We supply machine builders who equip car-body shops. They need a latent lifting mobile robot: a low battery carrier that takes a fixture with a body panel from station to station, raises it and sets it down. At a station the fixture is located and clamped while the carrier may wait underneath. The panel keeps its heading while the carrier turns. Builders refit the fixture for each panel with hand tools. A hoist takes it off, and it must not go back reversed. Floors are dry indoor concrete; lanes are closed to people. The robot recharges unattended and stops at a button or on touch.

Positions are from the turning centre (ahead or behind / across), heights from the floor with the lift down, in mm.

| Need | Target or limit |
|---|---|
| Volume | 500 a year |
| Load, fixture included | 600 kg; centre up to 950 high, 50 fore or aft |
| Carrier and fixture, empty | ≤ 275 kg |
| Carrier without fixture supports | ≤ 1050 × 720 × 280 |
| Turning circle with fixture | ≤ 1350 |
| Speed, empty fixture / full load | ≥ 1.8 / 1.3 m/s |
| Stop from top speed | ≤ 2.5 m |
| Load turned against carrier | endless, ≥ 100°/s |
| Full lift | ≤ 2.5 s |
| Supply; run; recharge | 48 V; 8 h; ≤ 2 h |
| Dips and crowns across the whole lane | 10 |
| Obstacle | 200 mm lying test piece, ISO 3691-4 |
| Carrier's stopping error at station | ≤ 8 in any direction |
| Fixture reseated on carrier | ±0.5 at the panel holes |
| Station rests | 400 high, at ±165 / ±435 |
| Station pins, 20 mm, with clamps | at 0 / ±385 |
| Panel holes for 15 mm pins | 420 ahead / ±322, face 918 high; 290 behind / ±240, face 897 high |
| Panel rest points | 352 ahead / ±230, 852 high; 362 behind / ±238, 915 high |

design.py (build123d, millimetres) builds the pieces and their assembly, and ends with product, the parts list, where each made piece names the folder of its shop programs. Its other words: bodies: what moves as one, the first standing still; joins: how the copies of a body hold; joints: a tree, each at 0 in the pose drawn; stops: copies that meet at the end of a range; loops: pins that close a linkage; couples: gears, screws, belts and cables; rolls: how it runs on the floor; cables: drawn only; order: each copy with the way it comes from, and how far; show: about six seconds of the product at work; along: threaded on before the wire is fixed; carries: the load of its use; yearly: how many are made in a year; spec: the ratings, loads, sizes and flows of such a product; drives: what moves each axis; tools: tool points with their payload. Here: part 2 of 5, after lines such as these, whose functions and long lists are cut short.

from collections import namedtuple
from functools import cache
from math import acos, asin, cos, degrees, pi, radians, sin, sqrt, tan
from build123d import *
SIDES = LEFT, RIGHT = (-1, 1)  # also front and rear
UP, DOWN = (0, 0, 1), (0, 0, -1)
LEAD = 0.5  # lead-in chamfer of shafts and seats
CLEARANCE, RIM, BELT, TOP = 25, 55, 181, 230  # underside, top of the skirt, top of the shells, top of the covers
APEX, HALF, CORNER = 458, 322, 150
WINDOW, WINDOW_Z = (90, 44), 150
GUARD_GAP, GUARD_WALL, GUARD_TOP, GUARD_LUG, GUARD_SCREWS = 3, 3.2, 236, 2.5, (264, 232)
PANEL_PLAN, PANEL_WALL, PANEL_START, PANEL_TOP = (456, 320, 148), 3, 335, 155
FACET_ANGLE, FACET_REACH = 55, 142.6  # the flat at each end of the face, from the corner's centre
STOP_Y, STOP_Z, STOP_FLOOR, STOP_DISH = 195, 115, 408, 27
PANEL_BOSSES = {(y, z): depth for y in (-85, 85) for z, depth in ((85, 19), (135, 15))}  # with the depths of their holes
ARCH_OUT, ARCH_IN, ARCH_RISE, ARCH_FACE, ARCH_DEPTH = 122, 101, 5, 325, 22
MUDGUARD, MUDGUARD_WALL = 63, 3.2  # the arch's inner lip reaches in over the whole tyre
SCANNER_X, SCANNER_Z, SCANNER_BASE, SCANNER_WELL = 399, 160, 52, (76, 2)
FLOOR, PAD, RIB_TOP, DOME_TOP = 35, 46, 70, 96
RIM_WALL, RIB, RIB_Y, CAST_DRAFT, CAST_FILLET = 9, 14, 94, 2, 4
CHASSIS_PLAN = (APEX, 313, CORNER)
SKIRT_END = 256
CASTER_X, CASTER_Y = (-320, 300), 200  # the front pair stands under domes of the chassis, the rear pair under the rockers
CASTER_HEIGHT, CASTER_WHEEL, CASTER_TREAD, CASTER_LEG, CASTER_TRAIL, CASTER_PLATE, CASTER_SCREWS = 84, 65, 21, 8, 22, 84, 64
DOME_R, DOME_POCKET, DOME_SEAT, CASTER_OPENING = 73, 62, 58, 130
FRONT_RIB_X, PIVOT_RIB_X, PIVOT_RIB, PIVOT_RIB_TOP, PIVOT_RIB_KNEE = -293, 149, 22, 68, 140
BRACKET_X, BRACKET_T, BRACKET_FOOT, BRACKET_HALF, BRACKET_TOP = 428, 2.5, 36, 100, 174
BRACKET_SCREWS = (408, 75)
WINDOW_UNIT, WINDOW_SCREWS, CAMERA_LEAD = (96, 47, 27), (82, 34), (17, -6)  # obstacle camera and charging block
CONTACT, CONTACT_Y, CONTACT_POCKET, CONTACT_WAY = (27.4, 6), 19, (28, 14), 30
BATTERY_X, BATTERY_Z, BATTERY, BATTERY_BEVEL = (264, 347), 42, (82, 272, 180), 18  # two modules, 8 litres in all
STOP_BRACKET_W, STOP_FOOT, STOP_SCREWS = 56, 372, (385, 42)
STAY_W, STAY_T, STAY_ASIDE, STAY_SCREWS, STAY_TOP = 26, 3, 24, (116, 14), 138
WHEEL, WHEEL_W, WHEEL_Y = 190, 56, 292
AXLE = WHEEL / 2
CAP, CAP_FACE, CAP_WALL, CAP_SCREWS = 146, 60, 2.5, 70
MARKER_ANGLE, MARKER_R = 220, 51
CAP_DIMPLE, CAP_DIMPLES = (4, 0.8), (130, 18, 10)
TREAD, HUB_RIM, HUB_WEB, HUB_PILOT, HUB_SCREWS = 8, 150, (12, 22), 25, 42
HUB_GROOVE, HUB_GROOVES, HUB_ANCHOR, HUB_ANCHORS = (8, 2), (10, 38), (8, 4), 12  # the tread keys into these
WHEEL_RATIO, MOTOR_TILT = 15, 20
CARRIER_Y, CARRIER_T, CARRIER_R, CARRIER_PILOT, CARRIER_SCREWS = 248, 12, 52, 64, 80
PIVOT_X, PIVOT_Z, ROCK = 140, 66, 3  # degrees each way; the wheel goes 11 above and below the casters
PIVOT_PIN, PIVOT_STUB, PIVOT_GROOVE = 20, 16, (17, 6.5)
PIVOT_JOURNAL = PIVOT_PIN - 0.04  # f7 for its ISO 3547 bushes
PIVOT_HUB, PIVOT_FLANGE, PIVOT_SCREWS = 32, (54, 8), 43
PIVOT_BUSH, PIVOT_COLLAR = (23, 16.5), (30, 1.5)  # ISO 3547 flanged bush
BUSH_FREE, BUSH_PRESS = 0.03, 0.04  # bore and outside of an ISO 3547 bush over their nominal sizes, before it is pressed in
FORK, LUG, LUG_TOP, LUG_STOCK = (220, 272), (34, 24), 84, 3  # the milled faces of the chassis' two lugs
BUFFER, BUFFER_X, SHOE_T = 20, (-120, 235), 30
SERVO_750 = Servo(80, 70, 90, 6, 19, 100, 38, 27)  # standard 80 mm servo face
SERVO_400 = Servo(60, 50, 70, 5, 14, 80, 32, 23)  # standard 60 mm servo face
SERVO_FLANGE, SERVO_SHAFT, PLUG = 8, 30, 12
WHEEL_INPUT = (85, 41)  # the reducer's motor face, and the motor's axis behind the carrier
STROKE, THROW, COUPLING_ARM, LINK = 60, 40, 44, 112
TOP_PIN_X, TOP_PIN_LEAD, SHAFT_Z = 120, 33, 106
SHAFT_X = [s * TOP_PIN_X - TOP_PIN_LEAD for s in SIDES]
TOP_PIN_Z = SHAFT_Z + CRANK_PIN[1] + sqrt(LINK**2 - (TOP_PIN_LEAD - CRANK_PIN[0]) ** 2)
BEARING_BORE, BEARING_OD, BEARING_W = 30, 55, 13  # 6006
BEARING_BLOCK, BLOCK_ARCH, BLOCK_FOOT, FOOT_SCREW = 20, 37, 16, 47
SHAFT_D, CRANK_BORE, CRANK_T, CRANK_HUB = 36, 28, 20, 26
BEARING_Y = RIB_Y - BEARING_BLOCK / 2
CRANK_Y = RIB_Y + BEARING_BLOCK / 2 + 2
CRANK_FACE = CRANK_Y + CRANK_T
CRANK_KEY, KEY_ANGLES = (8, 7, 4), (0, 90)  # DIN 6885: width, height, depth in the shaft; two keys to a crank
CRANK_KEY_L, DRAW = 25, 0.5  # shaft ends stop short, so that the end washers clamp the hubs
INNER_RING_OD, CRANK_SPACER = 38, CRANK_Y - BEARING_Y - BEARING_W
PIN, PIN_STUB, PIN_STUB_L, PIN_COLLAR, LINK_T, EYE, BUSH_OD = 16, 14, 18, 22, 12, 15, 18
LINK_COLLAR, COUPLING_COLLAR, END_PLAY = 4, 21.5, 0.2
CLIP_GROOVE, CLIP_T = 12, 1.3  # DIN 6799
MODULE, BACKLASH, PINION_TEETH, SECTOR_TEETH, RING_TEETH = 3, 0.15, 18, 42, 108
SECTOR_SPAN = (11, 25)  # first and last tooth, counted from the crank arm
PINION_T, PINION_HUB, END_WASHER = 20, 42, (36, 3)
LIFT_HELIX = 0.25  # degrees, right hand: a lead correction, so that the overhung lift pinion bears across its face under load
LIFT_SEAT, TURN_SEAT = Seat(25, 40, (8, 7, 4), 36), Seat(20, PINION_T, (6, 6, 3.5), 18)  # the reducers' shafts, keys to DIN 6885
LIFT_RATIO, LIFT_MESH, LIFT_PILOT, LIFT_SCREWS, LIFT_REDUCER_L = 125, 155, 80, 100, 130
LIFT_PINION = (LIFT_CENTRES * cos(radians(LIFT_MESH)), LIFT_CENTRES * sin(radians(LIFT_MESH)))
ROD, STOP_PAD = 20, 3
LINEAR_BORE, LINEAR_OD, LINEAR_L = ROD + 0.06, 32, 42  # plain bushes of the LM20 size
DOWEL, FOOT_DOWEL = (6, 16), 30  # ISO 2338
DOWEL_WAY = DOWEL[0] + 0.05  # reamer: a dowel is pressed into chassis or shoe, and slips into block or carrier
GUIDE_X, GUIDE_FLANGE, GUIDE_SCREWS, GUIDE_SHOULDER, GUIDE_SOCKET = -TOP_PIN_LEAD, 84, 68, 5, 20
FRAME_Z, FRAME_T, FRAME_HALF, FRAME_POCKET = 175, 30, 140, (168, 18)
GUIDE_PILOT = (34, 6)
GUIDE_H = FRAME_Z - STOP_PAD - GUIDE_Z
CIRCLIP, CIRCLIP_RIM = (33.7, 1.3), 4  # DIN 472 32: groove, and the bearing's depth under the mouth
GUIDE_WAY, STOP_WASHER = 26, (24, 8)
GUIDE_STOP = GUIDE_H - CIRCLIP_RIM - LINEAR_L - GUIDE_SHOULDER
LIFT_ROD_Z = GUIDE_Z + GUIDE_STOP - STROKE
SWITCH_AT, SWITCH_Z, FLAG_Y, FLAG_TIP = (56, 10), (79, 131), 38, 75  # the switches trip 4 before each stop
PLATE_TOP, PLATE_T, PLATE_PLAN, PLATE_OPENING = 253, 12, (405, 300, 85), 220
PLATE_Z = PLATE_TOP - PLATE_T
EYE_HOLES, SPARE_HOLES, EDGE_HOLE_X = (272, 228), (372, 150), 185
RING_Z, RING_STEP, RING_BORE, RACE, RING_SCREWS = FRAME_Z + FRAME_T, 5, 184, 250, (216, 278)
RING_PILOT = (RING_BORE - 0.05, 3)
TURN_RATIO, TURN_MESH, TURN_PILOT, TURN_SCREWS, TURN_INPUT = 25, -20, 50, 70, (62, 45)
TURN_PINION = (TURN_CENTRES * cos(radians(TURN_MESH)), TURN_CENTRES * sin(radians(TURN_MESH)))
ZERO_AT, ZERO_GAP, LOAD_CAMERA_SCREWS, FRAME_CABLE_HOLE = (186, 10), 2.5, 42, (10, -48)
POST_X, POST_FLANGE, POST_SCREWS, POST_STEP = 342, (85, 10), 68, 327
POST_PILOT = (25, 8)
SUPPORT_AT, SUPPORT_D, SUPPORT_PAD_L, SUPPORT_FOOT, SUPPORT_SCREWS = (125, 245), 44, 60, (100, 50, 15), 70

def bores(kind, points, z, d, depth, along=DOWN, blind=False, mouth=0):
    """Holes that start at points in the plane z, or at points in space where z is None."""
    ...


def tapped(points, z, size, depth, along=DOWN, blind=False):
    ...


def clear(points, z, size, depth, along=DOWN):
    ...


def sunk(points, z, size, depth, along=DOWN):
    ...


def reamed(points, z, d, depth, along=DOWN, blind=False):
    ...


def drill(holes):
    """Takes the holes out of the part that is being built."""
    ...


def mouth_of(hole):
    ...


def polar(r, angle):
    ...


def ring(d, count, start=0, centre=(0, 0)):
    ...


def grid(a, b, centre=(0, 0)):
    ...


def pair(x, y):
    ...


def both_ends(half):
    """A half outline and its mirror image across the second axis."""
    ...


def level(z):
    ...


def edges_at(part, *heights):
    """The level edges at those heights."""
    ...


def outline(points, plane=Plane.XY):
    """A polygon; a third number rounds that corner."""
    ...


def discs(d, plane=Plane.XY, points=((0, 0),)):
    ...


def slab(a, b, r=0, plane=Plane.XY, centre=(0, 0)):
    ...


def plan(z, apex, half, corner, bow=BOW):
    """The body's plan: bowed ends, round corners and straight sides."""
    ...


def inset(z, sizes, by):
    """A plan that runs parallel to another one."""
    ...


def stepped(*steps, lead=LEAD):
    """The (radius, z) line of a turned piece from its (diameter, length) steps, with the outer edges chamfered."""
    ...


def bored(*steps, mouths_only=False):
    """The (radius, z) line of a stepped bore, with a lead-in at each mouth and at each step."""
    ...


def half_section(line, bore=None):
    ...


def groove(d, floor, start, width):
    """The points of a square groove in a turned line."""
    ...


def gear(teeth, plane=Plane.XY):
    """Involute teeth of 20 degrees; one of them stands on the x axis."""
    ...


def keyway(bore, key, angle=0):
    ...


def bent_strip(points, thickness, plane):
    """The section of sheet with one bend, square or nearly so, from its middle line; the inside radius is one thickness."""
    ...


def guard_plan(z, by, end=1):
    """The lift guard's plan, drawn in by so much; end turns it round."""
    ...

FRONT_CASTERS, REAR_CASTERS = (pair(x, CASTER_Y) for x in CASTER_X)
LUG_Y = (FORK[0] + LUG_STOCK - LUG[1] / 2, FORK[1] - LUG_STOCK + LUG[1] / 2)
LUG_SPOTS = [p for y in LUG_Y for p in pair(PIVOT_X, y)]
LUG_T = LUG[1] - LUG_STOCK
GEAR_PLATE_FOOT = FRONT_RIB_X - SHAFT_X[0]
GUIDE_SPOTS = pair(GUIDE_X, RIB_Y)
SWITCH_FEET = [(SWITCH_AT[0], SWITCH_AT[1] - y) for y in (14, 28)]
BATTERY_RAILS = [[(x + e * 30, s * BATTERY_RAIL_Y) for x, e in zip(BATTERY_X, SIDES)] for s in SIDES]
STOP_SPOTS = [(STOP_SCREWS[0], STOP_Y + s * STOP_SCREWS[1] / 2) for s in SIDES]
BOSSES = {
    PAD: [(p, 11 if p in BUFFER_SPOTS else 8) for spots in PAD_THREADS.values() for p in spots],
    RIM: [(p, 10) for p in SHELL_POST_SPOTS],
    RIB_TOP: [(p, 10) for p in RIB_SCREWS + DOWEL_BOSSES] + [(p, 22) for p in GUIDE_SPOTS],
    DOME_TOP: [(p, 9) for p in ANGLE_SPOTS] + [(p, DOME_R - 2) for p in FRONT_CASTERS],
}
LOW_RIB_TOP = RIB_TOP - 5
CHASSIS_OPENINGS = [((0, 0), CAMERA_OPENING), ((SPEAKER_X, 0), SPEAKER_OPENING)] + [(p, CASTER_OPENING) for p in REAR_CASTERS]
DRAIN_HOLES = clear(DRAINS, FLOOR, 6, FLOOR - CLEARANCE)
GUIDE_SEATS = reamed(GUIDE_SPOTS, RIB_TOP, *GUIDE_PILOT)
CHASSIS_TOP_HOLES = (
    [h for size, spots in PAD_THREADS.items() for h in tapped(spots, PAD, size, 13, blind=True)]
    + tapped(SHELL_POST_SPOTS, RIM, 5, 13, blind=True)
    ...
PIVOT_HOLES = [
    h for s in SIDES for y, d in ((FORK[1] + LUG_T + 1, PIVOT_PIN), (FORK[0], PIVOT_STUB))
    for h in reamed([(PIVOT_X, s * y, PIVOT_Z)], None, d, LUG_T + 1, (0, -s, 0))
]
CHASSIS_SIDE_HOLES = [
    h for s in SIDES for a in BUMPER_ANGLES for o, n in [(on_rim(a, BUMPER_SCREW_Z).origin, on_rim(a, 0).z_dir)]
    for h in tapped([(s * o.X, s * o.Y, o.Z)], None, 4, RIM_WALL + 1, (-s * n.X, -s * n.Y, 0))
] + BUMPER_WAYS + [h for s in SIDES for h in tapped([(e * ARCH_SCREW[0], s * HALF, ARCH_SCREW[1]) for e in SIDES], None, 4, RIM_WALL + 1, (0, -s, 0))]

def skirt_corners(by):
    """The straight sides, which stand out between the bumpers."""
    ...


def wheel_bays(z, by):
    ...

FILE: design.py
@cache
def chassis_outline():
    with BuildSketch(level(CLEARANCE)) as sketch:
        add(plan(0, *CHASSIS_PLAN))
        add(outline(skirt_corners(0)))
        fillet([v for v in sketch.vertices() if abs(abs(v.Y) - CHASSIS_PLAN[1]) < 0.01 and abs(v.X) < SKIRT_END + 15], 12)
        add(wheel_bays(0, 0), mode=Mode.SUBTRACT)
        fillet([v for v in sketch.vertices() if abs(abs(v.Y) - HALF) < 0.01 and abs(v.X) < ARCH_OUT], 1)
    return sketch.sketch


def standing(r, height, stock=0):
    """The flank of a boss or rib that measures r at that height, with its draft and the fillet at its foot."""
    slope, root = tan(radians(CAST_DRAFT)), FLOOR - 0.2
    foot = r + (height - root) * slope
    return [(foot + CAST_FILLET + 0.5, FLOOR - 1), (foot + CAST_FILLET + 0.5, root), (foot, root, CAST_FILLET), (r - stock * slope, height + stock)]


@cache
def boss(r, height, stock=0):
    with BuildPart() as part:
        revolve(half_section(standing(r, height, stock)), Axis.Z)
    return part.part


@cache
def lug(stock):
    root, lean = FLOOR - 0.2, 2 * stock * tan(radians(CAST_DRAFT))
    with BuildPart() as part:
        extrude(slab(LUG[0] + 12.4, LUG[1] + 12.4, 10, level(root)), amount=-0.8)
        extrude(slab(LUG[0] - lean, LUG[1] - lean, 4, level(LUG_TOP + stock)), amount=root - LUG_TOP - stock, taper=-CAST_DRAFT)
        fillet(part.faces().filter_by(Plane.XY).sort_by(Axis.Z)[1].inner_wires()[0].edges(), CAST_FILLET)
    return part.part


def fork_gap(side):
    return slab(LUG[0] + 30, FORK[1] - FORK[0], 10, level(PAD), (PIVOT_X, side * sum(FORK) / 2))


def rib(a, b, height, stock=0, thickness=RIB):
    """A rib from a to b with round ends."""
    way, r = Vector(*b) - Vector(*a), thickness / 2 - 1
    with BuildPart() as part:
        extrude(outline(both_ends(standing(r, height, stock)), Plane(a, x_dir=(-way.Y, way.X, 0), z_dir=way)), amount=way.length, dir=way)
        with Locations(a, b):
            add(boss(r, height, stock))
    return part.part


def tray_room():
    """What the rim and the straight sides enclose."""
    rise = 25 * tan(radians(CAST_DRAFT))
    with BuildPart() as ends:
        loft([inset(FLOOR, CHASSIS_PLAN, RIM_WALL + rise - 0.2), inset(FLOOR + 25, CHASSIS_PLAN, RIM_WALL - 0.2)], ruled=True)
        fillet(ends.edges().group_by(Axis.Z)[0], CAST_FILLET)
    with BuildPart() as middle:
        extrude(slab(2 * SKIRT_END - 4, 2 * (HALF - RIM_WALL - 0.7), 8, level(FLOOR)), amount=25, taper=-CAST_DRAFT)
        fillet(middle.edges().group_by(Axis.Z)[0], CAST_FILLET)
    return [ends.part, middle.part]


def dome_pocket(stock):
    with BuildPart() as pocket:
        mouth = discs(2 * (DOME_POCKET + stock * tan(radians(CAST_DRAFT))), level(-stock))
        extrude(mouth, amount=CASTER_HEIGHT - 2 - CLEARANCE + stock, taper=CAST_DRAFT)
    return pocket.part


def chassis_casting(stock=0):
    """The ribbed tray with two caster domes and the rockers' lugs; stock is what the foundry leaves on the faces that are machined."""
    bottom, top = CLEARANCE - stock, RIM + stock
    draft = 1.2 if stock else 0
    lean = stock + (top - bottom) * tan(radians(draft))
    with BuildPart() as part:
        if stock:
            loft([inset(bottom, CHASSIS_PLAN, -lean), inset(top, CHASSIS_PLAN, -stock)], ruled=True)
            loft([outline(skirt_corners(-lean), level(bottom)), outline(skirt_corners(-stock), level(top))], ruled=True)
        else:
            extrude(chassis_outline(), amount=RIM - CLEARANCE)
        for room in tray_room():
            add(room, mode=Mode.SUBTRACT)
        for s in SIDES:
            for e in SIDES:  # splash walls under the mudguards' ends
                add(rib((e * ARCH_IN, s * (ARCH_FACE - MUDGUARD + RIB / 2)), (e * ARCH_IN, s * (HALF - 12)), RIM - 2))
        for bay in wheel_bays(bottom, lean).faces():
            extrude(bay, amount=40, taper=-draft, mode=Mode.SUBTRACT)
        for s in SIDES:
            add(rib((FRONT_RIB_X, s * RIB_Y), (SHAFT_X[1] + FOOT_SCREW, s * RIB_Y), RIB_TOP, stock))
            add(rib((PIVOT_RIB_X, s * PIVOT_RIB_KNEE), (PIVOT_X + LUG[0] / 2 + 4, s * (LUG_Y[0] - 3)), PIVOT_RIB_TOP, thickness=PIVOT_RIB))
        add(rib((FRONT_RIB_X, -142), (FRONT_RIB_X, 142), LOW_RIB_TOP))
        add(rib(*pair(PIVOT_RIB_X, PIVOT_RIB_KNEE), PIVOT_RIB_TOP, thickness=PIVOT_RIB))
        for rail in BATTERY_RAILS:
            add(rib(*rail, BATTERY_Z, stock))
        with Locations(*LUG_SPOTS):
            add(lug(stock))
        for height, bosses in BOSSES.items():
            for r in {r for _, r in bosses}:
                with Locations(*[p for p, size in bosses if size == r]):
                    add(boss(r, height, stock))
        with Locations(*[(*c, CLEARANCE) for c in FRONT_CASTERS]):
            add(dome_pocket(stock), mode=Mode.SUBTRACT)
        for centre, d in CHASSIS_OPENINGS:
            extrude(discs(d, level(CLEARANCE - 5), [centre]), amount=35, taper=-CAST_DRAFT, mode=Mode.SUBTRACT)
    return part.part


def make_chassis():
    with BuildPart() as part:
        add(chassis_casting())
        extrude(discs(2 * DOME_SEAT, level(CASTER_HEIGHT), FRONT_CASTERS), amount=-4, mode=Mode.SUBTRACT)
        for s in SIDES:
            extrude(fork_gap(s), amount=LUG_TOP, mode=Mode.SUBTRACT)
        drill(CHASSIS_TOP_HOLES + CHASSIS_SIDE_HOLES + DRAIN_HOLES)
        drill(GUIDE_SEATS + PIVOT_HOLES)
    return part.part


CASTER_PLATE_Z = CASTER_HEIGHT - 6
CASTER_HOLES = clear(grid(CASTER_SCREWS, CASTER_SCREWS), CASTER_PLATE_Z, 8, 6, UP)


def make_caster_plate():
    with BuildPart() as part:
        extrude(slab(CASTER_PLATE, CASTER_PLATE, 8, level(CASTER_PLATE_Z)), amount=6)
        extrude(discs(70, level(CASTER_PLATE_Z)), amount=-7)
        extrude(discs(16, level(CASTER_PLATE_Z)), amount=-11.5)
        drill(CASTER_HOLES)
    return part.part


def make_caster_fork():
    axle = CASTER_WHEEL / 2
    with BuildPart() as part:
        extrude(discs(68, level(CASTER_WHEEL + 1.5)), amount=4.4)
        leg = [(-24, 68), (CASTER_TRAIL - 12, axle - 10, 6), (CASTER_TRAIL + 12, axle - 10, 6), (CASTER_TRAIL + 12, axle + 8), (24, 68)]
        extrude(outline(leg, Plane.XZ), amount=CASTER_LEG / 2, both=True)
        extrude(discs(12, Plane.XZ, [(CASTER_TRAIL, axle)]), amount=CASTER_LEG / 2 + CASTER_TREAD, both=True)
        for s in SIDES:
            extrude(discs(18, Plane.XZ.offset(s * (CASTER_LEG / 2 + CASTER_TREAD)), [(CASTER_TRAIL, axle)]), amount=-2.8 * s)
        extrude(discs(16.1, level(CASTER_WHEEL)), amount=8, mode=Mode.SUBTRACT)
    return part.part


def make_caster_wheel():
    """A caster's two crowned wheels roll against each other as it swivels."""
    r = CASTER_WHEEL / 2
    crown = [(r - 1, 0, 3), (r, CASTER_TREAD / 2 - 4), (r, CASTER_TREAD / 2 + 4), (r - 1, CASTER_TREAD, 3)]
    with BuildPart() as part:
        revolve(half_section(crown, bored((12.1, CASTER_TREAD - 3), (20, 3))), Axis.Z)
    return part.part


# ================================================================ servo motors and reducers, bought
# A servo's shaft points to +z from its flange at z = 0.
def servo_holes(size):
    return clear(ring(size.circle, 4, 45), -SERVO_FLANGE, size.screw, SERVO_FLANGE, UP)


def servo_section(size, z):
    """The square body, relieved at the corners for the flange screws."""
    with BuildSketch(level(z)) as sketch:
        RectangleRounded(size.flange, size.flange, 4)
        with PolarLocations(size.circle / 2 + 6 - size.screw, 4, 45):
            with Locations((4, 0)):
                RectangleRounded(21, 24, 5, mode=Mode.SUBTRACT)
    return sketch.sketch


def servo_length(size):
    return size.stator + size.brake + size.encoder + PLUG


def make_servo_stator(size):
    with BuildPart() as part:
        extrude(slab(size.flange, size.flange, 5), amount=-SERVO_FLANGE)
        extrude(servo_section(size, -SERVO_FLANGE), amount=SERVO_FLANGE - size.stator)
        extrude(discs(size.pilot), amount=3)
        extrude(discs(size.flange / 2 + 1, level(-14)), amount=24 - size.stator, mode=Mode.SUBTRACT)
        extrude(discs(size.shaft + 0.1, level(3)), amount=-3 - size.stator, mode=Mode.SUBTRACT)
        drill(servo_holes(size))
    return part.part


def make_servo_rotor(size):
    tail = size.stator + size.brake + 8
    with BuildPart() as part:
        extrude(discs(size.shaft, level(SERVO_SHAFT)), amount=-SERVO_SHAFT - tail)
        extrude(discs(size.flange / 2, level(-14.1)), amount=24.2 - size.stator)  # magnets
        extrude(discs(size.flange * 0.6, level(-size.stator - 14)), amount=-4)  # brake disc
        extrude(slab(size.shaft / 2 + 2, 5, plane=level(8), centre=(size.shaft / 4 + 1, 0)), amount=SERVO_SHAFT - 10)  # key
    return part.part


def make_servo_brake(size, hand_release=False):
    with BuildPart() as part:
        extrude(servo_section(size, -size.stator), amount=-size.brake)
        if hand_release:  # a quarter turn of its wing frees the brake without power
            side = Plane((size.flange / 2, 0, -size.stator - size.brake / 2), x_dir=(0, 1, 0), z_dir=(1, 0, 0))
            extrude(discs(14, side), amount=3)
            extrude(slab(44, 7, 3, side.offset(3)), amount=9)
        extrude(discs(size.shaft + 1, level(-size.stator)), amount=-size.brake, mode=Mode.SUBTRACT)
        extrude(discs(size.flange * 0.6 + 1, level(-size.stator - 13.8)), amount=-4.4, mode=Mode.SUBTRACT)
    return part.part


def make_servo_encoder(size):
    z = -size.stator - size.brake
    with BuildPart() as part:
        extrude(discs(size.flange - 10, level(z)), amount=-size.encoder, taper=3)
        extrude(discs(size.shaft + 8, level(z)), amount=-10, mode=Mode.SUBTRACT)
        extrude(slab(22, 16, 3, level(z - size.encoder)), amount=-PLUG)  # keyed angle plug for power, brake and encoder
    return part.part


def servo_threads(size, face):
    """The tapped holes that take a servo, in a face whose z points at it."""
    return tapped([face.from_local_coords(p) for p in ring(size.circle, 4, 45)], None, size.screw, 2 * size.screw + 2, -face.z_dir, blind=True)


def servo_socket(size, face, depth):
    """Cuts the pilot and the room of the input sleeve behind a reducer's motor face."""
    extrude(discs(size.pilot + 0.05, face), amount=-4, mode=Mode.SUBTRACT)
    extrude(discs(size.shaft + 12.2, face), amount=-depth, mode=Mode.SUBTRACT)
    drill(servo_threads(size, face))


def make_reducer_input(size, depth):
    """The keyed sleeve on the servo's shaft; it lies as the servo does."""
    with BuildPart() as part:
        extrude(discs(size.shaft + 12, level(5)), amount=depth - 5.1)
        extrude(discs(size.shaft + 0.02, level(5)), amount=SERVO_SHAFT - 5, mode=Mode.SUBTRACT)
        extrude(slab(size.shaft / 2 + 2.2, 5.02, plane=level(5), centre=(size.shaft / 4 + 1.1, 0)), amount=SERVO_SHAFT - 5, mode=Mode.SUBTRACT)
    return part.part


# A reducer's output points to +z from its mounting face at z = 0.
DRUM = 48
WHEEL_FACE = Plane((WHEEL_INPUT[0], 0, -WHEEL_INPUT[1]), x_dir=(0, 1, 0), z_dir=(1, 0, 0))
TURN_FACE = Plane((TURN_INPUT[0], 0, -TURN_INPUT[1]), x_dir=(0, 1, 0), z_dir=(1, 0, 0))
LIFT_FACE = Plane((0, 0, -LIFT_REDUCER_L), x_dir=(1, 0, 0), z_dir=DOWN)
WHEEL_SLEEVE, TURN_SLEEVE, LIFT_SLEEVE = WHEEL_INPUT[0] - DRUM / 2 - 0.5, TURN_INPUT[0] - DRUM / 2 - 0.5, 45
WHEEL_REDUCER_THREADS = tapped(ring(CARRIER_SCREWS, 6), 0, 6, 12, blind=True)
HUB_SEAT = WHEEL_Y - WHEEL_W / 2 + HUB_WEB[0] - CARRIER_Y
WHEEL_FLANGE_THREADS = tapped(ring(HUB_SCREWS, 8), HUB_SEAT, 6, 12, blind=True)
TURN_REDUCER_THREADS = tapped(ring(TURN_SCREWS, 4, 45), 0, 5, 12, blind=True)
LIFT_REDUCER_HOLES = clear(ring(LIFT_SCREWS, 4, 45), -10, 6, 10, UP)
LIFT_SHOULDER, TURN_SHOULDER = CRANK_Y - BEARING_Y, RING_Z + RING_STEP - FRAME_Z


def make_wheel_reducer():
    with BuildPart() as part:
        extrude(discs(96), amount=-2 * WHEEL_INPUT[1])
        extrude(slab(80, 80, 5, WHEEL_FACE), amount=-20)
        extrude(discs(66, WHEEL_FACE), amount=-60)
        extrude(discs(CARRIER_PILOT), amount=10)
        extrude(discs(DRUM + 0.1, level(10)), amount=-80, mode=Mode.SUBTRACT)
        servo_socket(SERVO_750, WHEEL_FACE, WHEEL_INPUT[0])
        drill(WHEEL_REDUCER_THREADS)
    return part.part


def make_wheel_flange():
    with BuildPart() as part:
        extrude(discs(DRUM, level(-69.9)), amount=80)
        extrude(discs(56, level(10.1)), amount=HUB_SEAT - 10.1)
        extrude(discs(HUB_PILOT - 0.02, level(HUB_SEAT)), amount=6)
        drill(WHEEL_FLANGE_THREADS)
    return part.part


def make_lift_reducer():
    with BuildPart() as part:
        extrude(slab(90, 90, 8), amount=-10)
        extrude(discs(80), amount=22 - LIFT_REDUCER_L)
        extrude(slab(62, 62, 4, LIFT_FACE), amount=-22)
        extrude(discs(LIFT_PILOT - 0.02), amount=4)
        extrude(discs(DRUM + 0.1, level(4)), amount=LIFT_SLEEVE - LIFT_REDUCER_L - 4.3, mode=Mode.SUBTRACT)
        servo_socket(SERVO_400, LIFT_FACE, LIFT_SLEEVE + 1)
        drill(LIFT_REDUCER_HOLES)
    return part.part


def make_turn_reducer():
    with BuildPart() as part:
        extrude(slab(64, 64, 5), amount=-TURN_INPUT[1] - 32)
        extrude(slab(60, 60, 5, TURN_FACE), amount=-35)
        extrude(discs(TURN_PILOT - 0.02), amount=5)
        extrude(discs(DRUM + 0.1, level(-14)), amount=-52, mode=Mode.SUBTRACT)
        extrude(discs(25.1, level(5)), amount=-20, mode=Mode.SUBTRACT)
        servo_socket(SERVO_400, TURN_FACE, TURN_INPUT[0])
        drill(TURN_REDUCER_THREADS)
    return part.part


def output_thread(shoulder, seat):
    return tapped([(0, 0)], shoulder + seat.length - DRAW, 8, 19, blind=True)


def make_reducer_output(drum, shoulder, seat):
    """An output with a keyed shaft; drum gives the ends of what turns inside the case."""
    with BuildPart() as part:
        extrude(discs(DRUM, level(drum[0])), amount=drum[1] - drum[0])
        extrude(discs(seat.bore + 5, level(drum[1])), amount=shoulder - drum[1])
        extrude(discs(seat.bore - 0.01, level(shoulder)), amount=seat.length - DRAW)
        top = seat.bore / 2 - seat.key[2] + seat.key[1]
        extrude(slab(top, seat.key[0] - 0.02, plane=level(shoulder + 1), centre=(top / 2, 0)), amount=seat.key_length)
        drill(output_thread(shoulder, seat))
    return part.part


# ================================================================ drive units
# The carrier's origin is the axle; x points to the rear and y is up.
CARRIER_PIVOT, SHOE_FOOT = (PIVOT_X, PIVOT_Z - AXLE), CASTER_HEIGHT - AXLE
SHOE_SCREWS, SHOE_DOWELS = [(x, 12) for x in (-18, 0, 18)], [(s * CASTER_SCREWS / 2, 23) for s in SIDES]
CARRIER_HOLES = (
    clear(ring(CARRIER_SCREWS, 6, MOTOR_TILT), CARRIER_T, 6, CARRIER_T)
    + tapped(ring(PIVOT_SCREWS, 6, 0, CARRIER_PIVOT), CARRIER_T, 5, CARRIER_T)
    + clear([(CASTER_X[1] + x, SHOE_FOOT + z) for x, z in SHOE_SCREWS], CARRIER_T, 8, CARRIER_T)
    + reamed([(CASTER_X[1] + x, SHOE_FOOT + z) for x, z in SHOE_DOWELS], CARRIER_T, DOWEL_WAY, CARRIER_T)
)


def carrier_outline():
    """Its lower edges rise from the pivot by the angle of travel, so that they land flat on the buffers."""
    nose, tail = BUFFER_X[0] - BUFFER / 2 - 6, CASTER_X[1] + CASTER_PLATE / 2
    low = [(x, CARRIER_PIVOT[1] + abs(x - PIVOT_X) * tan(radians(ROCK)), 5) for x in (nose, tail)]
    eyes = [((0, 0), CARRIER_R), (CARRIER_PIVOT, PIVOT_FLANGE[0] / 2 + 1)]
    with BuildSketch() as sketch:
        add(outline([low[0], CARRIER_PIVOT, low[1], (tail, SHOE_FOOT + SHOE_T + 2, 5), (0, 38), (nose, 10, 5)]))
        for centre, r in eyes:
            add(discs(2 * r, points=[centre]))
        fillet([v for e in sketch.edges().filter_by(GeomType.LINE) for v in e.vertices() if any(abs((Vector(v) - Vector(c)).length - r) < 0.01 for c, r in eyes)], 15)
        Circle(CARRIER_PILOT / 2 + 0.15, mode=Mode.SUBTRACT)
        add(discs(PIVOT_HUB + 0.2, points=[CARRIER_PIVOT]), mode=Mode.SUBTRACT)
    return sketch.sketch


def make_carrier():
    with BuildPart() as part:
        extrude(carrier_outline(), amount=CARRIER_T)
        drill(CARRIER_HOLES)
    return part.part


# The pivot's hub and pin lie with z outward.
PIVOT_HUB_Y = FORK[0] + PIVOT_COLLAR[1] + END_PLAY / 2
PIVOT_HUB_L, PIVOT_FLANGE_Z = sum(FORK) - 2 * PIVOT_HUB_Y, CARRIER_Y - PIVOT_FLANGE[1] - PIVOT_HUB_Y
PIVOT_HUB_LINE = stepped((PIVOT_HUB, PIVOT_FLANGE_Z), PIVOT_FLANGE, (PIVOT_HUB, PIVOT_HUB_L - PIVOT_FLANGE_Z - PIVOT_FLANGE[1]))
PIVOT_HUB_BORE = bored((PIVOT_BUSH[0], PIVOT_HUB_L))
PIVOT_HUB_HOLES = clear(ring(PIVOT_SCREWS, 6), PIVOT_FLANGE_Z, 5, PIVOT_FLANGE[1], UP)


def make_pivot_hub():
    with BuildPart() as part:
        revolve(half_section(PIVOT_HUB_LINE, PIVOT_HUB_BORE), Axis.Z)
        drill(PIVOT_HUB_HOLES)
    return part.part


def make_pivot_bush():
    with BuildPart() as part:
        extrude(discs(PIVOT_COLLAR[0]), amount=PIVOT_COLLAR[1])
        extrude(discs(PIVOT_BUSH[0] + BUSH_PRESS), amount=PIVOT_COLLAR[1] - PIVOT_BUSH[1])
        extrude(discs(PIVOT_PIN + BUSH_FREE), amount=PIVOT_BUSH[1], both=True, mode=Mode.SUBTRACT)
    return part.part


# The pin's shoulder stops on the inner lug, and a set screw in the outer lug stands in its groove; the thread is for pulling it.
PIVOT_PIN_LINE = stepped((PIVOT_STUB - 0.02, LUG_T), (PIVOT_JOURNAL, FORK[1] - FORK[0] + LUG_T))
PIVOT_PIN_L = PIVOT_PIN_LINE[-1][1]
PIVOT_PIN_GROOVE = groove(PIVOT_JOURNAL, PIVOT_GROOVE[0], PIVOT_PIN_L - (LUG_T + PIVOT_GROOVE[1]) / 2, PIVOT_GROOVE[1])
PIVOT_PIN_HOLES = tapped([(0, 0)], PIVOT_PIN_L, 6, 12, blind=True)


def make_pivot_pin():
    with BuildPart() as part:
        revolve(half_section(PIVOT_PIN_LINE[:-2] + PIVOT_PIN_GROOVE + PIVOT_PIN_LINE[-2:]), Axis.Z)
        drill(PIVOT_PIN_HOLES)
    return part.part


# The shoe carries a rear caster inboard of the carrier; its origin lies on the caster's plate, with y outward.
SHOE_SIDE = CARRIER_Y - CASTER_Y
SHOE_THREADS = tapped(grid(CASTER_SCREWS, CASTER_SCREWS), 0, 8, 12, UP, blind=True)
SHOE_SIDE_THREADS = tapped([(x, SHOE_SIDE, z) for x, z in SHOE_SCREWS], None, 8, 21, (0, -1, 0), blind=True)
SHOE_DOWEL_HOLES = reamed([(x, SHOE_SIDE, z) for x, z in SHOE_DOWELS], None, DOWEL[0], DOWEL[1] / 2, (0, -1, 0), blind=True)


def shoe_outline():
    return outline(both_ends([(CASTER_PLATE / 2, -CASTER_PLATE / 2, 8), (CASTER_PLATE / 2, SHOE_SIDE, 1)]))


def make_caster_shoe():
    with BuildPart() as part:
        extrude(shoe_outline(), amount=SHOE_T)
        drill(SHOE_THREADS + SHOE_SIDE_THREADS + SHOE_DOWEL_HOLES)
    return part.part


def make_rubber_stop():
    with BuildPart() as part:
        revolve(half_section(stepped((BUFFER, PIVOT_Z - PAD), lead=1)), Axis.Z)
        extrude(discs(6), amount=-10)
    return part.part


# The wheel's pieces lie with z outward from the tyre's inner face.
HUB_D = WHEEL - 2 * TREAD
HUB_LINE = stepped((HUB_D, WHEEL_W))
HUB_GROOVE_LINES = [groove(HUB_D, HUB_D - 2 * HUB_GROOVE[1], z, HUB_GROOVE[0]) for z in HUB_GROOVES]
GROOVED_RIM = HUB_LINE[:2] + [p for line in HUB_GROOVE_LINES for p in line] + HUB_LINE[2:]
ANCHOR_HOLES = [h for x, y in ring(2, HUB_ANCHORS) for h in bores("drill", [(x * HUB_D / 2, y * HUB_D / 2)], WHEEL_W / 2, *HUB_ANCHOR, (-x, -y, 0), blind=True)]
HUB_BORE = bored((HUB_RIM, HUB_WEB[0]), (HUB_PILOT, HUB_WEB[1] - HUB_WEB[0]), (HUB_RIM, WHEEL_W - HUB_WEB[1]))
CAP_SPOTS = ring(CAP_SCREWS, 3, 60)
HUB_SCREW_HOLES = clear(ring(HUB_SCREWS, 8), HUB_WEB[1], 6, HUB_WEB[1] - HUB_WEB[0])
HUB_HOLES = HUB_SCREW_HOLES + bores("drill", ring(108, 6, 30), HUB_WEB[1], 24, 10) + tapped(CAP_SPOTS, HUB_WEB[1], 4, 10)


def make_hub():
    with BuildPart() as part:
        revolve(half_section(GROOVED_RIM, HUB_BORE), Axis.Z)
        drill(HUB_HOLES + ANCHOR_HOLES)
    return part.part


def make_tyre():
    crown = [(AXLE - 0.5, 0, 4), (AXLE, WHEEL_W / 2), (AXLE - 0.5, WHEEL_W, 4)]
    with BuildPart() as part:
        revolve(half_section(crown, GROOVED_RIM), Axis.Z)
        for hole in ANCHOR_HOLES:
            extrude(discs(hole.d, Plane(mouth_of(hole)).offset(1)), amount=-hole.depth - 1)
    return part.part


CAP_RIM = 48
CAP_HOLES = clear(CAP_SPOTS, HUB_WEB[1] + CAP_WALL, 4, CAP_WALL)


def cap_section(back, foot):
    r = CAP / 2 - back
    return half_section([(r, foot), (r - 0.3, CAP_FACE - 3 - back / 2), (r - 3.3 + back / 2, CAP_FACE - back)])


@cache
def cap_form():
    with BuildPart() as form:
        revolve(cap_section(0, CAP_RIM), Axis.Z)
        for spot in CAP_SPOTS:
            extrude(discs(12.6, level(HUB_WEB[1]), [spot]), amount=CAP_FACE - HUB_WEB[1] - 1, taper=-1)
            extrude(discs(8.2, level(HUB_WEB[1] + CAP_WALL), [spot]), amount=CAP_FACE, taper=-1, mode=Mode.SUBTRACT)
        extrude(discs(CAP_DIMPLE[0], level(CAP_FACE), [(0, 0), *ring(*CAP_DIMPLES)]), amount=-CAP_DIMPLE[1], taper=30, mode=Mode.SUBTRACT)
        drill(CAP_HOLES)
    return form.part


@cache
def cap_room():
    with BuildPart() as room:
        revolve(cap_section(CAP_WALL, CAP_RIM - 1), Axis.Z)
        for spot in CAP_SPOTS:
            extrude(discs(12.6, level(HUB_WEB[1]), [spot]), amount=CAP_FACE, taper=-1, mode=Mode.SUBTRACT)
        fillet([e for e in room.edges().filter_by(GeomType.CIRCLE) if e.center().Z > CAP_RIM], CAP_WALL / 2)
    return room.part


def make_wheel_cap():
    with BuildPart() as part:
        add(cap_form())
        add(cap_room(), mode=Mode.SUBTRACT)
    return part.part


def make_reflector():
    with BuildPart() as part:
        with BuildSketch(level(CAP_FACE)):
            with Locations((MARKER_R, 0)):
                SlotOverall(36, 13)
        extrude(amount=1)
    return part.part


# ================================================================ lift
# Bearing blocks lie with the shaft at the origin, y up and z outward.
BLOCK_BASE = RIB_TOP - SHAFT_Z
BEARING_SEAT = [(BEARING_OD / 2 + LEAD, 0), (BEARING_OD / 2, LEAD), (BEARING_OD / 2, BEARING_W), (24, BEARING_W), (24, BEARING_BLOCK)]


def foot_holes(*spots):
    return clear([(x, BLOCK_BASE + BLOCK_FOOT, BEARING_BLOCK / 2) for x in spots], None, 8, BLOCK_FOOT, (0, -1, 0))


BEARING_BLOCK_HOLES = foot_holes(-FOOT_SCREW, FOOT_SCREW)
FOOT_DOWEL_HOLES = reamed([(s * FOOT_DOWEL, BLOCK_BASE, BEARING_BLOCK / 2) for s in SIDES], None, DOWEL_WAY, DOWEL[1] / 2 + 1, (0, 1, 0), blind=True)
GEAR_PLATE_PINION = (-LIFT_PINION[0], LIFT_PINION[1])  # seen from outside, the pinion lies to the right
GEAR_PLATE_HOLES = foot_holes(-FOOT_SCREW, -GEAR_PLATE_FOOT)
GEAR_PLATE_THREADS = tapped(ring(LIFT_SCREWS, 4, 45, GEAR_PLATE_PINION), 0, 6, BEARING_BLOCK, UP)


def block_flank(side, foot):
    return [(side * (foot + 10), BLOCK_BASE), (side * (foot + 10), BLOCK_BASE + BLOCK_FOOT, 1)]


def bearing_block_outline():
    shoulder = BLOCK_BASE + BLOCK_FOOT
    return outline(both_ends(block_flank(1, FOOT_SCREW) + [(BLOCK_ARCH - 3, shoulder, 5.5), (BLOCK_ARCH - 3, BLOCK_ARCH, 30)]))


def gear_plate_outline():
    shoulder, (px, py) = BLOCK_BASE + BLOCK_FOOT, GEAR_PLATE_PINION
    tower = [(px + 46, shoulder, 5.5), (px + 46, py + 46, 10), (px - 46, py + 46, 10), (px - 46, BLOCK_ARCH, 10)]
    return outline(block_flank(1, -GEAR_PLATE_FOOT) + tower + [(3 - BLOCK_ARCH, BLOCK_ARCH, 30), (3 - BLOCK_ARCH, shoulder, 5.5)] + block_flank(-1, FOOT_SCREW)[::-1])


def make_bearing_block():
    with BuildPart() as part:
        extrude(bearing_block_outline(), amount=BEARING_BLOCK)
        revolve(half_section(BEARING_SEAT), Axis.Z, mode=Mode.SUBTRACT)
        drill(BEARING_BLOCK_HOLES + FOOT_DOWEL_HOLES)
    return part.part


def make_gear_plate():
    with BuildPart() as part:
        extrude(gear_plate_outline(), amount=BEARING_BLOCK)
        revolve(half_section(BEARING_SEAT), Axis.Z, mode=Mode.SUBTRACT)
        drill(reamed([GEAR_PLATE_PINION], 0, LIFT_PILOT, BEARING_BLOCK, UP) + GEAR_PLATE_HOLES + GEAR_PLATE_THREADS + FOOT_DOWEL_HOLES)
    return part.part

# The end screw clamps crank, spacer and the bearing's inner ring against the shaft's shoulder.
# Cranks, links and coupling rods are faced on both sides, so that no stack depends on the thickness of rolled plate.
SHAFT_END = [(CRANK_BORE - 0.01, CRANK_T - DRAW + 1), (BEARING_BORE + 0.01, CRANK_Y - BEARING_Y - 1)]
SHAFT_L = 2 * (CRANK_FACE - DRAW)
SHAFT_LINE = stepped(*SHAFT_END, (SHAFT_D, 2 * BEARING_Y), *SHAFT_END[::-1])
SHAFT_HOLES = tapped([(0, 0)], 0, 8, 19, UP, blind=True) + tapped([(0, 0)], SHAFT_L, 8, 19, blind=True)
KEY_FLOOR = CRANK_BORE / 2 - CRANK_KEY[2]
KEY_END = CRANK_KEY_L + 0.2  # the keyways run out through the ends, where the end washers shut the keys in


def make_cross_shaft():
    with BuildPart() as part:
        revolve(half_section(SHAFT_LINE), Axis.Z)
        for angle in KEY_ANGLES:
            with BuildSketch(Plane.YZ.rotated((0, 0, angle)).offset(KEY_FLOOR)):
                with Locations((0, 0), (0, SHAFT_L)):
                    SlotOverall(2 * KEY_END, CRANK_KEY[0], rotation=90)
            extrude(amount=10, mode=Mode.SUBTRACT)
        drill(SHAFT_HOLES)
    return part.part


SPACER_LINE = stepped((INNER_RING_OD, 1.5), (44, CRANK_SPACER - 1.5))
SPACER_BORE = bored((BEARING_BORE + 0.1, 3), (35.5, CRANK_SPACER - 3), mouths_only=True)  # wide over the keys' ends


def make_crank_spacer():
    with BuildPart() as part:
        revolve(half_section(SPACER_LINE, SPACER_BORE), Axis.Z)
    return part.part


def make_key():
    """Its square end lies just inside the end of the shaft, so that it bears over the whole hub."""
    width = CRANK_KEY[0] - 0.02
    with BuildPart() as part:
        with BuildSketch(Plane.YZ.offset(KEY_FLOOR)):
            SlotOverall(CRANK_KEY_L, width, rotation=90)
            Rectangle(width, CRANK_KEY_L / 2, align=(Align.CENTER, Align.MAX))
        extrude(amount=CRANK_KEY[1])
    return part.part


# A crank's lifting arm lies along +x and its coupling arm along -y.
CRANK_SPOTS = [(THROW, 0), (0, -COUPLING_ARM)]
CRANK_HOLES = reamed([(0, 0)], CRANK_T, CRANK_BORE, CRANK_T) + reamed(CRANK_SPOTS, CRANK_T, PIN_STUB, CRANK_T)
SECTOR_TIP = MODULE * (SECTOR_TEETH / 2 + 1)


def sector_wedge():
    first, last = ((k + s / 2) * 360 / SECTOR_TEETH for k, s in zip(SECTOR_SPAN, SIDES))
    return outline([(0, 0), *[polar(2 * SECTOR_TIP, first + (last - first) * k / 3) for k in range(4)]])


def crank_outline(sector=None):
    """sector: the whole toothed wheel, or its blank, of which only a wedge is kept."""
    with BuildSketch() as sketch:
        if sector:
            add(sector)
            add(sector_wedge(), mode=Mode.INTERSECT)
        Circle(CRANK_HUB)
        for x, y in CRANK_SPOTS:
            SlotCenterPoint((x / 2, y / 2), (x, y), 2 * EYE - 1)
        fillet([v for v in sketch.vertices() if abs(Vector(v).length - CRANK_HUB) < 0.01 and len([e for e in sketch.edges() if e.distance_to(v) < 0.01 and e.geom_type == GeomType.LINE])], 2.5)
    return sketch.sketch


def crank(sector=None):
    with BuildPart() as part:
        extrude(crank_outline(sector), amount=CRANK_T)
        drill(CRANK_HOLES)
        for angle in KEY_ANGLES:
            extrude(keyway(CRANK_BORE, CRANK_KEY, -angle), amount=CRANK_T, mode=Mode.SUBTRACT)
    return part.part


def make_bell_crank():
    return crank()


def make_sector_crank():
    return crank(gear(SECTOR_TEETH))


PINION_TIP = MODULE * (PINION_TEETH / 2 + 1)
PINION_HUB_LINE = [(PINION_HUB / 2, PINION_T), *stepped((PINION_HUB, LIFT_SEAT.length))[2:]]


def pinion(seat, hub=None, helix=0):
    twist = degrees(PINION_T * tan(radians(helix)) / (MODULE * PINION_TEETH / 2))
    with BuildPart() as part:
        if helix:
            loft([gear(PINION_TEETH), gear(PINION_TEETH, Plane.XY.offset(PINION_T).rotated((0, 0, twist)))], ruled=True)
        else:
            extrude(gear(PINION_TEETH), amount=PINION_T)
        if hub:
            revolve(half_section(hub), Axis.Z)
        revolve(half_section(bored((seat.bore, seat.length))), Axis.Z, mode=Mode.SUBTRACT)
        extrude(keyway(seat.bore, seat.key), amount=seat.length, mode=Mode.SUBTRACT)
    return part.part


def make_pinion():
    return pinion(TURN_SEAT)


def make_lift_pinion():
    """Its long hub takes the 112 Nm of a full lift with 83 MPa on the key."""
    return pinion(LIFT_SEAT, PINION_HUB_LINE, LIFT_HELIX)


END_WASHER_HOLE = clear([(0, 0)], END_WASHER[1], 8, END_WASHER[1])


def make_end_washer():
    with BuildPart() as part:
        extrude(discs(END_WASHER[0]), amount=END_WASHER[1])
        drill(END_WASHER_HOLE)
    return part.part


def link_holes(length):
    return reamed([(0, 0), (length, 0)], LINK_T, BUSH_OD, LINK_T)


def link_outline(length):
    waist = EYE - 4
    with BuildSketch() as sketch:
        add(slab(length, 2 * waist, centre=(length / 2, 0)))
        add(discs(2 * EYE, points=[(0, 0), (length, 0)]))
        fillet([v for v in sketch.vertices() if abs(abs(v.Y) - waist) < 0.01], 20)
    return sketch.sketch


def link(length):
    with BuildPart() as part:
        extrude(link_outline(length), amount=LINK_T)
        drill(link_holes(length))
    return part.part


def make_upper_link():
    return link(LINK)


def make_coupling_rod():
    return link(2 * TOP_PIN_X)


def pin_steps(collar):
    """From the stub that is pressed in: collar, journal, clip groove and end."""
    return [(PIN_STUB + 0.04, PIN_STUB_L), (PIN_COLLAR, collar), (PIN - 0.04, LINK_T + 2 * END_PLAY), (CLIP_GROOVE, CLIP_T + 0.05), (PIN - 0.04, 2.5)]


def pin_line(collar):
    line = stepped(*pin_steps(collar))
    groove = PIN_STUB_L + collar + LINK_T + 2 * END_PLAY
    square = [(r, z) for r, z in stepped(*pin_steps(collar), lead=0) if groove - 0.01 < z < groove + CLIP_T + 0.1]
    return [p for p in line if p[1] < groove - 1] + list(dict.fromkeys(square)) + line[-2:]


def lift_pin(collar):
    with BuildPart() as part:
        revolve(half_section(pin_line(collar)), Axis.Z)
    return part.part


def make_link_pin():
    return lift_pin(LINK_COLLAR)


def make_coupling_pin():
    return lift_pin(COUPLING_COLLAR)


GUIDE_FOOT = GUIDE_PILOT[1] + 12
GUIDE_LINE = stepped((GUIDE_PILOT[0] - 0.02, GUIDE_PILOT[1]), (GUIDE_FLANGE, 12), (48, GUIDE_H - GUIDE_FOOT))
GUIDE_BORE = bored((GUIDE_WAY, GUIDE_STOP), (ROD + 1, GUIDE_SHOULDER), (LINEAR_OD, LINEAR_L + CIRCLIP_RIM), mouths_only=True)
CIRCLIP_Z = GUIDE_H - CIRCLIP_RIM + 0.1
GUIDE_HOLES = clear(ring(GUIDE_SCREWS, 2), GUIDE_FOOT, 8, 12)


def make_guide_housing():
    with BuildPart() as part:
        revolve(half_section(GUIDE_LINE, GUIDE_BORE), Axis.Z)
        extrude(discs(CIRCLIP[0], level(CIRCLIP_Z)), amount=CIRCLIP[1], mode=Mode.SUBTRACT)
        drill(GUIDE_HOLES)
    return part.part


LIFT_ROD_L = FRAME_Z + GUIDE_SOCKET - LIFT_ROD_Z
LIFT_ROD_LINE = stepped((ROD - 0.02, LIFT_ROD_L), lead=1)
LIFT_ROD_HOLES = tapped([(0, 0)], 0, 8, 18, UP, blind=True) + tapped([(0, 0)], LIFT_ROD_L, 8, 18, blind=True)


def make_lift_rod():
    with BuildPart() as part:
        revolve(half_section(LIFT_ROD_LINE), Axis.Z)
        drill(LIFT_ROD_HOLES)
    return part.part


STOP_WASHER_HOLE = clear([(0, 0)], STOP_WASHER[1], 8, STOP_WASHER[1])


def make_stop_washer():
    with BuildPart() as part:
        extrude(discs(STOP_WASHER[0]), amount=STOP_WASHER[1])
        drill(STOP_WASHER_HOLE)
    return part.part


FLAG_SPOTS = [(SWITCH_AT[0], FLAG_Y + y) for y in (9, 19)]
ZERO_SPOTS = pair(0, 14)
FRAME_FLOOR, PILOT_NOTCH = FRAME_T - FRAME_POCKET[1], 24
FRAME_ROD_HOLES = sunk(GUIDE_SPOTS, FRAME_T, 8, FRAME_T - GUIDE_SOCKET)
FRAME_REDUCER_HOLES = sunk(ring(TURN_SCREWS, 4, 45, TURN_PINION), FRAME_T, 5, FRAME_T)
FRAME_TOP_HOLES = (
    FRAME_ROD_HOLES + FRAME_REDUCER_HOLES
    + tapped(ring(RING_SCREWS[0], 12), FRAME_T, 8, 18, blind=True)
    + tapped([(ZERO_AT[0] + x, ZERO_AT[1] + y) for x, y in ZERO_SPOTS], FRAME_T, 4, 10, blind=True)
    + tapped(grid(*GUARD_SCREWS), FRAME_T, 4, 10, blind=True)
    + bores("drill", [FRAME_CABLE_HOLE], FRAME_FLOOR, 20, FRAME_FLOOR)
)
FRAME_FLOOR_THREADS = tapped(grid(LOAD_CAMERA_SCREWS, LOAD_CAMERA_SCREWS) + FLAG_SPOTS, 0, 4, FRAME_FLOOR, UP)
FRAME_ROD_SOCKETS = bores("drill", GUIDE_SPOTS, 0, ROD, GUIDE_SOCKET, UP, blind=True, mouth=ROD + 2 * LEAD)
FRAME_PIN_HOLES = [h for s in SIDES for h in reamed([(e * TOP_PIN_X, s * CRANK_FACE, TOP_PIN_Z - FRAME_Z) for e in SIDES], None, PIN_STUB, PIN_STUB_L + 1, (0, -s, 0), blind=True)]


def frame_outline():
    lobe, low, high = TURN_PINION[0] + 38, TURN_PINION[1] - 38, ZERO_AT[1] + 26
    square = [(FRAME_HALF, CRANK_FACE, 6), (-FRAME_HALF, CRANK_FACE, 6), (-FRAME_HALF, -CRANK_FACE, 6), (FRAME_HALF, -CRANK_FACE, 6)]
    return outline(square + [(FRAME_HALF, low, 12), (lobe, low, 12), (lobe, high, 12), (FRAME_HALF, high, 30)])


def make_lift_frame():
    with BuildPart() as part:
        extrude(frame_outline(), amount=FRAME_T)
        revolve(half_section([(RING_PILOT[0] / 2, FRAME_T), *stepped((RING_PILOT[0], FRAME_T + RING_PILOT[1]), lead=0.3)[2:]]), Axis.Z)  # centres the slewing ring
        extrude(discs(PILOT_NOTCH, level(FRAME_T), GUIDE_SPOTS), amount=RING_PILOT[1], mode=Mode.SUBTRACT)
        extrude(discs(FRAME_POCKET[0], level(FRAME_FLOOR)), amount=FRAME_T, mode=Mode.SUBTRACT)
        drill(reamed([TURN_PINION], 0, TURN_PILOT, FRAME_T, UP) + FRAME_TOP_HOLES + FRAME_FLOOR_THREADS + FRAME_PIN_HOLES)
        drill(FRAME_ROD_SOCKETS)
    return part.part


# The guard rises with the frame and closes the gap over the covers; it lifts off over the geared ring.
GUARD_BOTTOM, GUARD_WAIST = GUARD_TOP - STROKE, RING_Z + GUARD_LUG / 2
GUARD_HOLES = bores("drill", grid(*GUARD_SCREWS), RING_Z + GUARD_LUG, 5, GUARD_LUG)  # for M4, with room for the moulding's shrinkage


def make_lift_guard():
    mouth, waist = GUARD_WALL - 0.05, GUARD_WALL + 0.3
    with BuildPart() as part:
        loft([guard_plan(GUARD_BOTTOM, 0), guard_plan(GUARD_TOP, 0.6)], ruled=True)
        loft([guard_plan(GUARD_BOTTOM - 1, mouth), guard_plan(GUARD_WAIST, waist), guard_plan(GUARD_TOP + 1, mouth)], ruled=True, mode=Mode.SUBTRACT)
        with BuildSketch(level(RING_Z)):  # four lugs
            add(guard_plan(0, 2))
            Circle(MODULE * (RING_TEETH / 2 + 1) + 2, mode=Mode.SUBTRACT)
            Rectangle(210, 400, mode=Mode.SUBTRACT)
            Rectangle(500, 200, mode=Mode.SUBTRACT)
        extrude(amount=GUARD_LUG)
        wall = guard_plan(GUARD_WAIST, waist).wire()
        fillet([e for e in edges_at(part, RING_Z, RING_Z + GUARD_LUG) if wall.distance_to(e @ 0.5) < GUARD_WALL], GUARD_WALL / 2)
        drill(GUARD_HOLES)
    return part.part


# Bent strips: x across the strip; the middle line lies in y and z.
STRIP_T = 2
FLAG_W, FLAG_LINE = 18, [(26, -STRIP_T / 2), (0, -STRIP_T / 2), (0, FLAG_TIP - FRAME_Z)]
FLAG_HOLES = clear([(0, y - FLAG_Y) for _, y in FLAG_SPOTS], -STRIP_T, 4, STRIP_T, UP)
SWITCH_W, SWITCH_LINE = 24, [(-36, STRIP_T / 2), (0, STRIP_T / 2), (0, SWITCH_Z[1] + 14 - PAD)]
SWITCH_FOOT_HOLES = clear([(0, y - SWITCH_AT[1]) for _, y in SWITCH_FEET], STRIP_T, 4, STRIP_T)
SWITCH_EYES = bores("drill", [(0, STRIP_T / 2, z - PAD) for z in SWITCH_Z], None, 12.3, STRIP_T, (0, -1, 0))


def angle_strip(line, width, thickness, holes):
    with BuildPart() as part:
        extrude(bent_strip(line, thickness, Plane.YZ), amount=width / 2, both=True)
        drill(holes)
    return part.part


def make_lift_flag():
    return angle_strip(FLAG_LINE, FLAG_W, STRIP_T, FLAG_HOLES)


def make_switch_bracket():
    return angle_strip(SWITCH_LINE, SWITCH_W, STRIP_T, SWITCH_FOOT_HOLES + SWITCH_EYES)


# ================================================================ turntable
RING_H = PLATE_Z - RING_Z - RING_STEP
INNER_RING_HOLES = clear(ring(RING_SCREWS[0], 12), RING_H - 9, 8, RING_H - 9)
CENTRE_SPOTS = ring(196, 4, 15)
INNER_RING_THREADS = tapped(CENTRE_SPOTS, RING_H, 4, 10, blind=True)
OUTER_RING_THREADS = tapped(ring(RING_SCREWS[1], 12, 15), RING_H, 8, 20, blind=True)


def make_inner_ring():
    with BuildPart() as part:
        revolve(half_section(stepped((RACE, RING_H)), bored((RING_BORE, RING_H))), Axis.Z)
        extrude(discs(14.5, level(RING_H), ring(RING_SCREWS[0], 12)), amount=-9, mode=Mode.SUBTRACT)
        drill(INNER_RING_HOLES + INNER_RING_THREADS)
    return part.part


def make_geared_ring():
    with BuildPart() as part:
        extrude(gear(RING_TEETH), amount=PINION_T)
        extrude(discs(RING_SCREWS[1] + 24), amount=RING_H)
        extrude(discs(RACE + 0.2), amount=RING_H, mode=Mode.SUBTRACT)
        drill(OUTER_RING_THREADS)
    return part.part


SUPPORTS = grid(2 * SUPPORT_AT[0], 2 * SUPPORT_AT[1])
PLATE_RING_HOLES = sunk(ring(RING_SCREWS[1], 12, 15), PLATE_T, 8, PLATE_T)
PLATE_POST_SPOTS = [p for s in SIDES for p in ring(POST_SCREWS, 6, 0, (s * POST_X, 0))] + [(x, y + s * SUPPORT_SCREWS / 2) for x, y in SUPPORTS for s in SIDES]
ZERO_TARGET_HOLE = bores("tap", [ZERO_AT], 0, 6, PLATE_T, UP, mouth=13.44)  # a steel ISO 10642 head lies flush in the underside
PLATE_EDGE_HOLES = [h for s in SIDES for h in (
    *tapped([(s * PLATE_PLAN[0], 0)], PLATE_T / 2, 5, 10, (-s, 0, 0), blind=True),
    *tapped([(e * EDGE_HOLE_X, s * PLATE_PLAN[1]) for e in SIDES], PLATE_T / 2, 5, 10, (0, -s, 0), blind=True),
)]
PLATE_HOLES = (
    PLATE_RING_HOLES + ZERO_TARGET_HOLE + PLATE_EDGE_HOLES
    + reamed(ring(2 * POST_X, 2), PLATE_T, POST_PILOT[0], PLATE_T)
    + tapped(PLATE_POST_SPOTS, PLATE_T, 8, PLATE_T)
    + tapped(grid(2 * EYE_HOLES[0], 2 * EYE_HOLES[1]), PLATE_T, 10, PLATE_T)
    + tapped(grid(2 * SPARE_HOLES[0], 2 * SPARE_HOLES[1]), PLATE_T, 6, PLATE_T)
)


def plate_outline():
    with BuildSketch() as sketch:
        add(plan(0, *PLATE_PLAN))
        Circle(PLATE_OPENING / 2, mode=Mode.SUBTRACT)
    return sketch.sketch


def make_lifting_plate():
    with BuildPart() as part:
        extrude(plate_outline(), amount=PLATE_T)
        drill(PLATE_HOLES)
    return part.part


CENTRE_HOLES = clear(CENTRE_SPOTS, STRIP_T, 4, STRIP_T)


def centre_cover_outline():
    with BuildSketch() as sketch:
        Circle(RACE / 2 - 6)
        Circle(22, mode=Mode.SUBTRACT)
    return sketch.sketch


def make_centre_cover():
    with BuildPart() as part:
        extrude(centre_cover_outline(), amount=STRIP_T)
        drill(CENTRE_HOLES)
    return part.part


# ================================================================ brackets and electrics
# End bracket and scanner bracket: x across the robot, y toward the end, z the height above the floor.
BRACKET_BACK = BRACKET_X - BRACKET_T
END_LINE = [(BRACKET_X - BRACKET_FOOT, PAD + BRACKET_T / 2), (BRACKET_X - BRACKET_T / 2, PAD + BRACKET_T / 2), (BRACKET_X - BRACKET_T / 2, BRACKET_TOP)]
SCANNER_SPOTS = pair(0, 18)
SCANNER_FIX_Z = 112
END_FOOT_HOLES = clear([(s * BRACKET_SCREWS[1], BRACKET_SCREWS[0]) for s in SIDES], PAD + BRACKET_T, 6, BRACKET_T)
END_PANEL_HOLES = clear([(y, BRACKET_BACK, z) for y, z in PANEL_BOSSES], None, 4, BRACKET_T, (0, 1, 0))
END_UNIT_HOLES = clear([(y, BRACKET_BACK, z) for y, z in grid(*WINDOW_SCREWS, (0, WINDOW_Z))], None, 4, BRACKET_T, (0, 1, 0))
END_NUT_HOLES = bores("drill", [(y, BRACKET_X, SCANNER_FIX_Z) for _, y in SCANNER_SPOTS], None, 5.4, BRACKET_T, (0, -1, 0))  # M4 clinch nuts
END_WAYS = [h for y, z, d in ((CONTACT_Y, WINDOW_Z, CONTACT_WAY), (52, 95, 22)) for h in bores("drill", [(s * y, BRACKET_BACK, z) for s in SIDES], None, d, BRACKET_T, (0, 1, 0))]
END_HOLES = END_FOOT_HOLES + END_PANEL_HOLES + END_UNIT_HOLES + END_WAYS + END_NUT_HOLES


def make_end_bracket():
    return angle_strip(END_LINE, 2 * BRACKET_HALF, BRACKET_T, END_HOLES)


def on_dome(heel, face, top, thickness):
    """The middle line of an angle that stands on bosses as high as the caster domes."""
    return [(heel, DOME_TOP + thickness / 2), (face - thickness / 2, DOME_TOP + thickness / 2), (face - thickness / 2, top)]


# The stop button's nut clamps the panel to this bracket, which takes the blow.
STOP_GRIP = PANEL_WALL + BRACKET_T
STOP_LINE = on_dome(STOP_FOOT, STOP_FLOOR - PANEL_WALL, STOP_Z + 19, BRACKET_T)
STOP_FOOT_HOLES = clear([(STOP_Y - y, x) for x, y in STOP_SPOTS], DOME_TOP + BRACKET_T, 5, BRACKET_T)
STOP_EYE = bores("drill", [(0, STOP_FLOOR - PANEL_WALL, STOP_Z)], None, 22.4, BRACKET_T, (0, -1, 0))  # 22 mm panel hole


def make_stop_bracket():
    return angle_strip(STOP_LINE, STOP_BRACKET_W, BRACKET_T, STOP_FOOT_HOLES + STOP_EYE)


# A stay backs the facet at the panel's other end, beyond the screen or the buttons.
STAY_LINE = on_dome(STAY_SCREWS[0] - 8, FACET_REACH - PANEL_WALL - 0.3, STAY_TOP, STAY_T)
STAY_HOLES = clear([(s * STAY_SCREWS[1] / 2, STAY_SCREWS[0]) for s in SIDES], DOME_TOP + STAY_T, 5, STAY_T)


def make_panel_stay():
    return angle_strip(STAY_LINE, STAY_W, STAY_T, STAY_HOLES)


SCANNER_W = SCANNER_BASE + 4
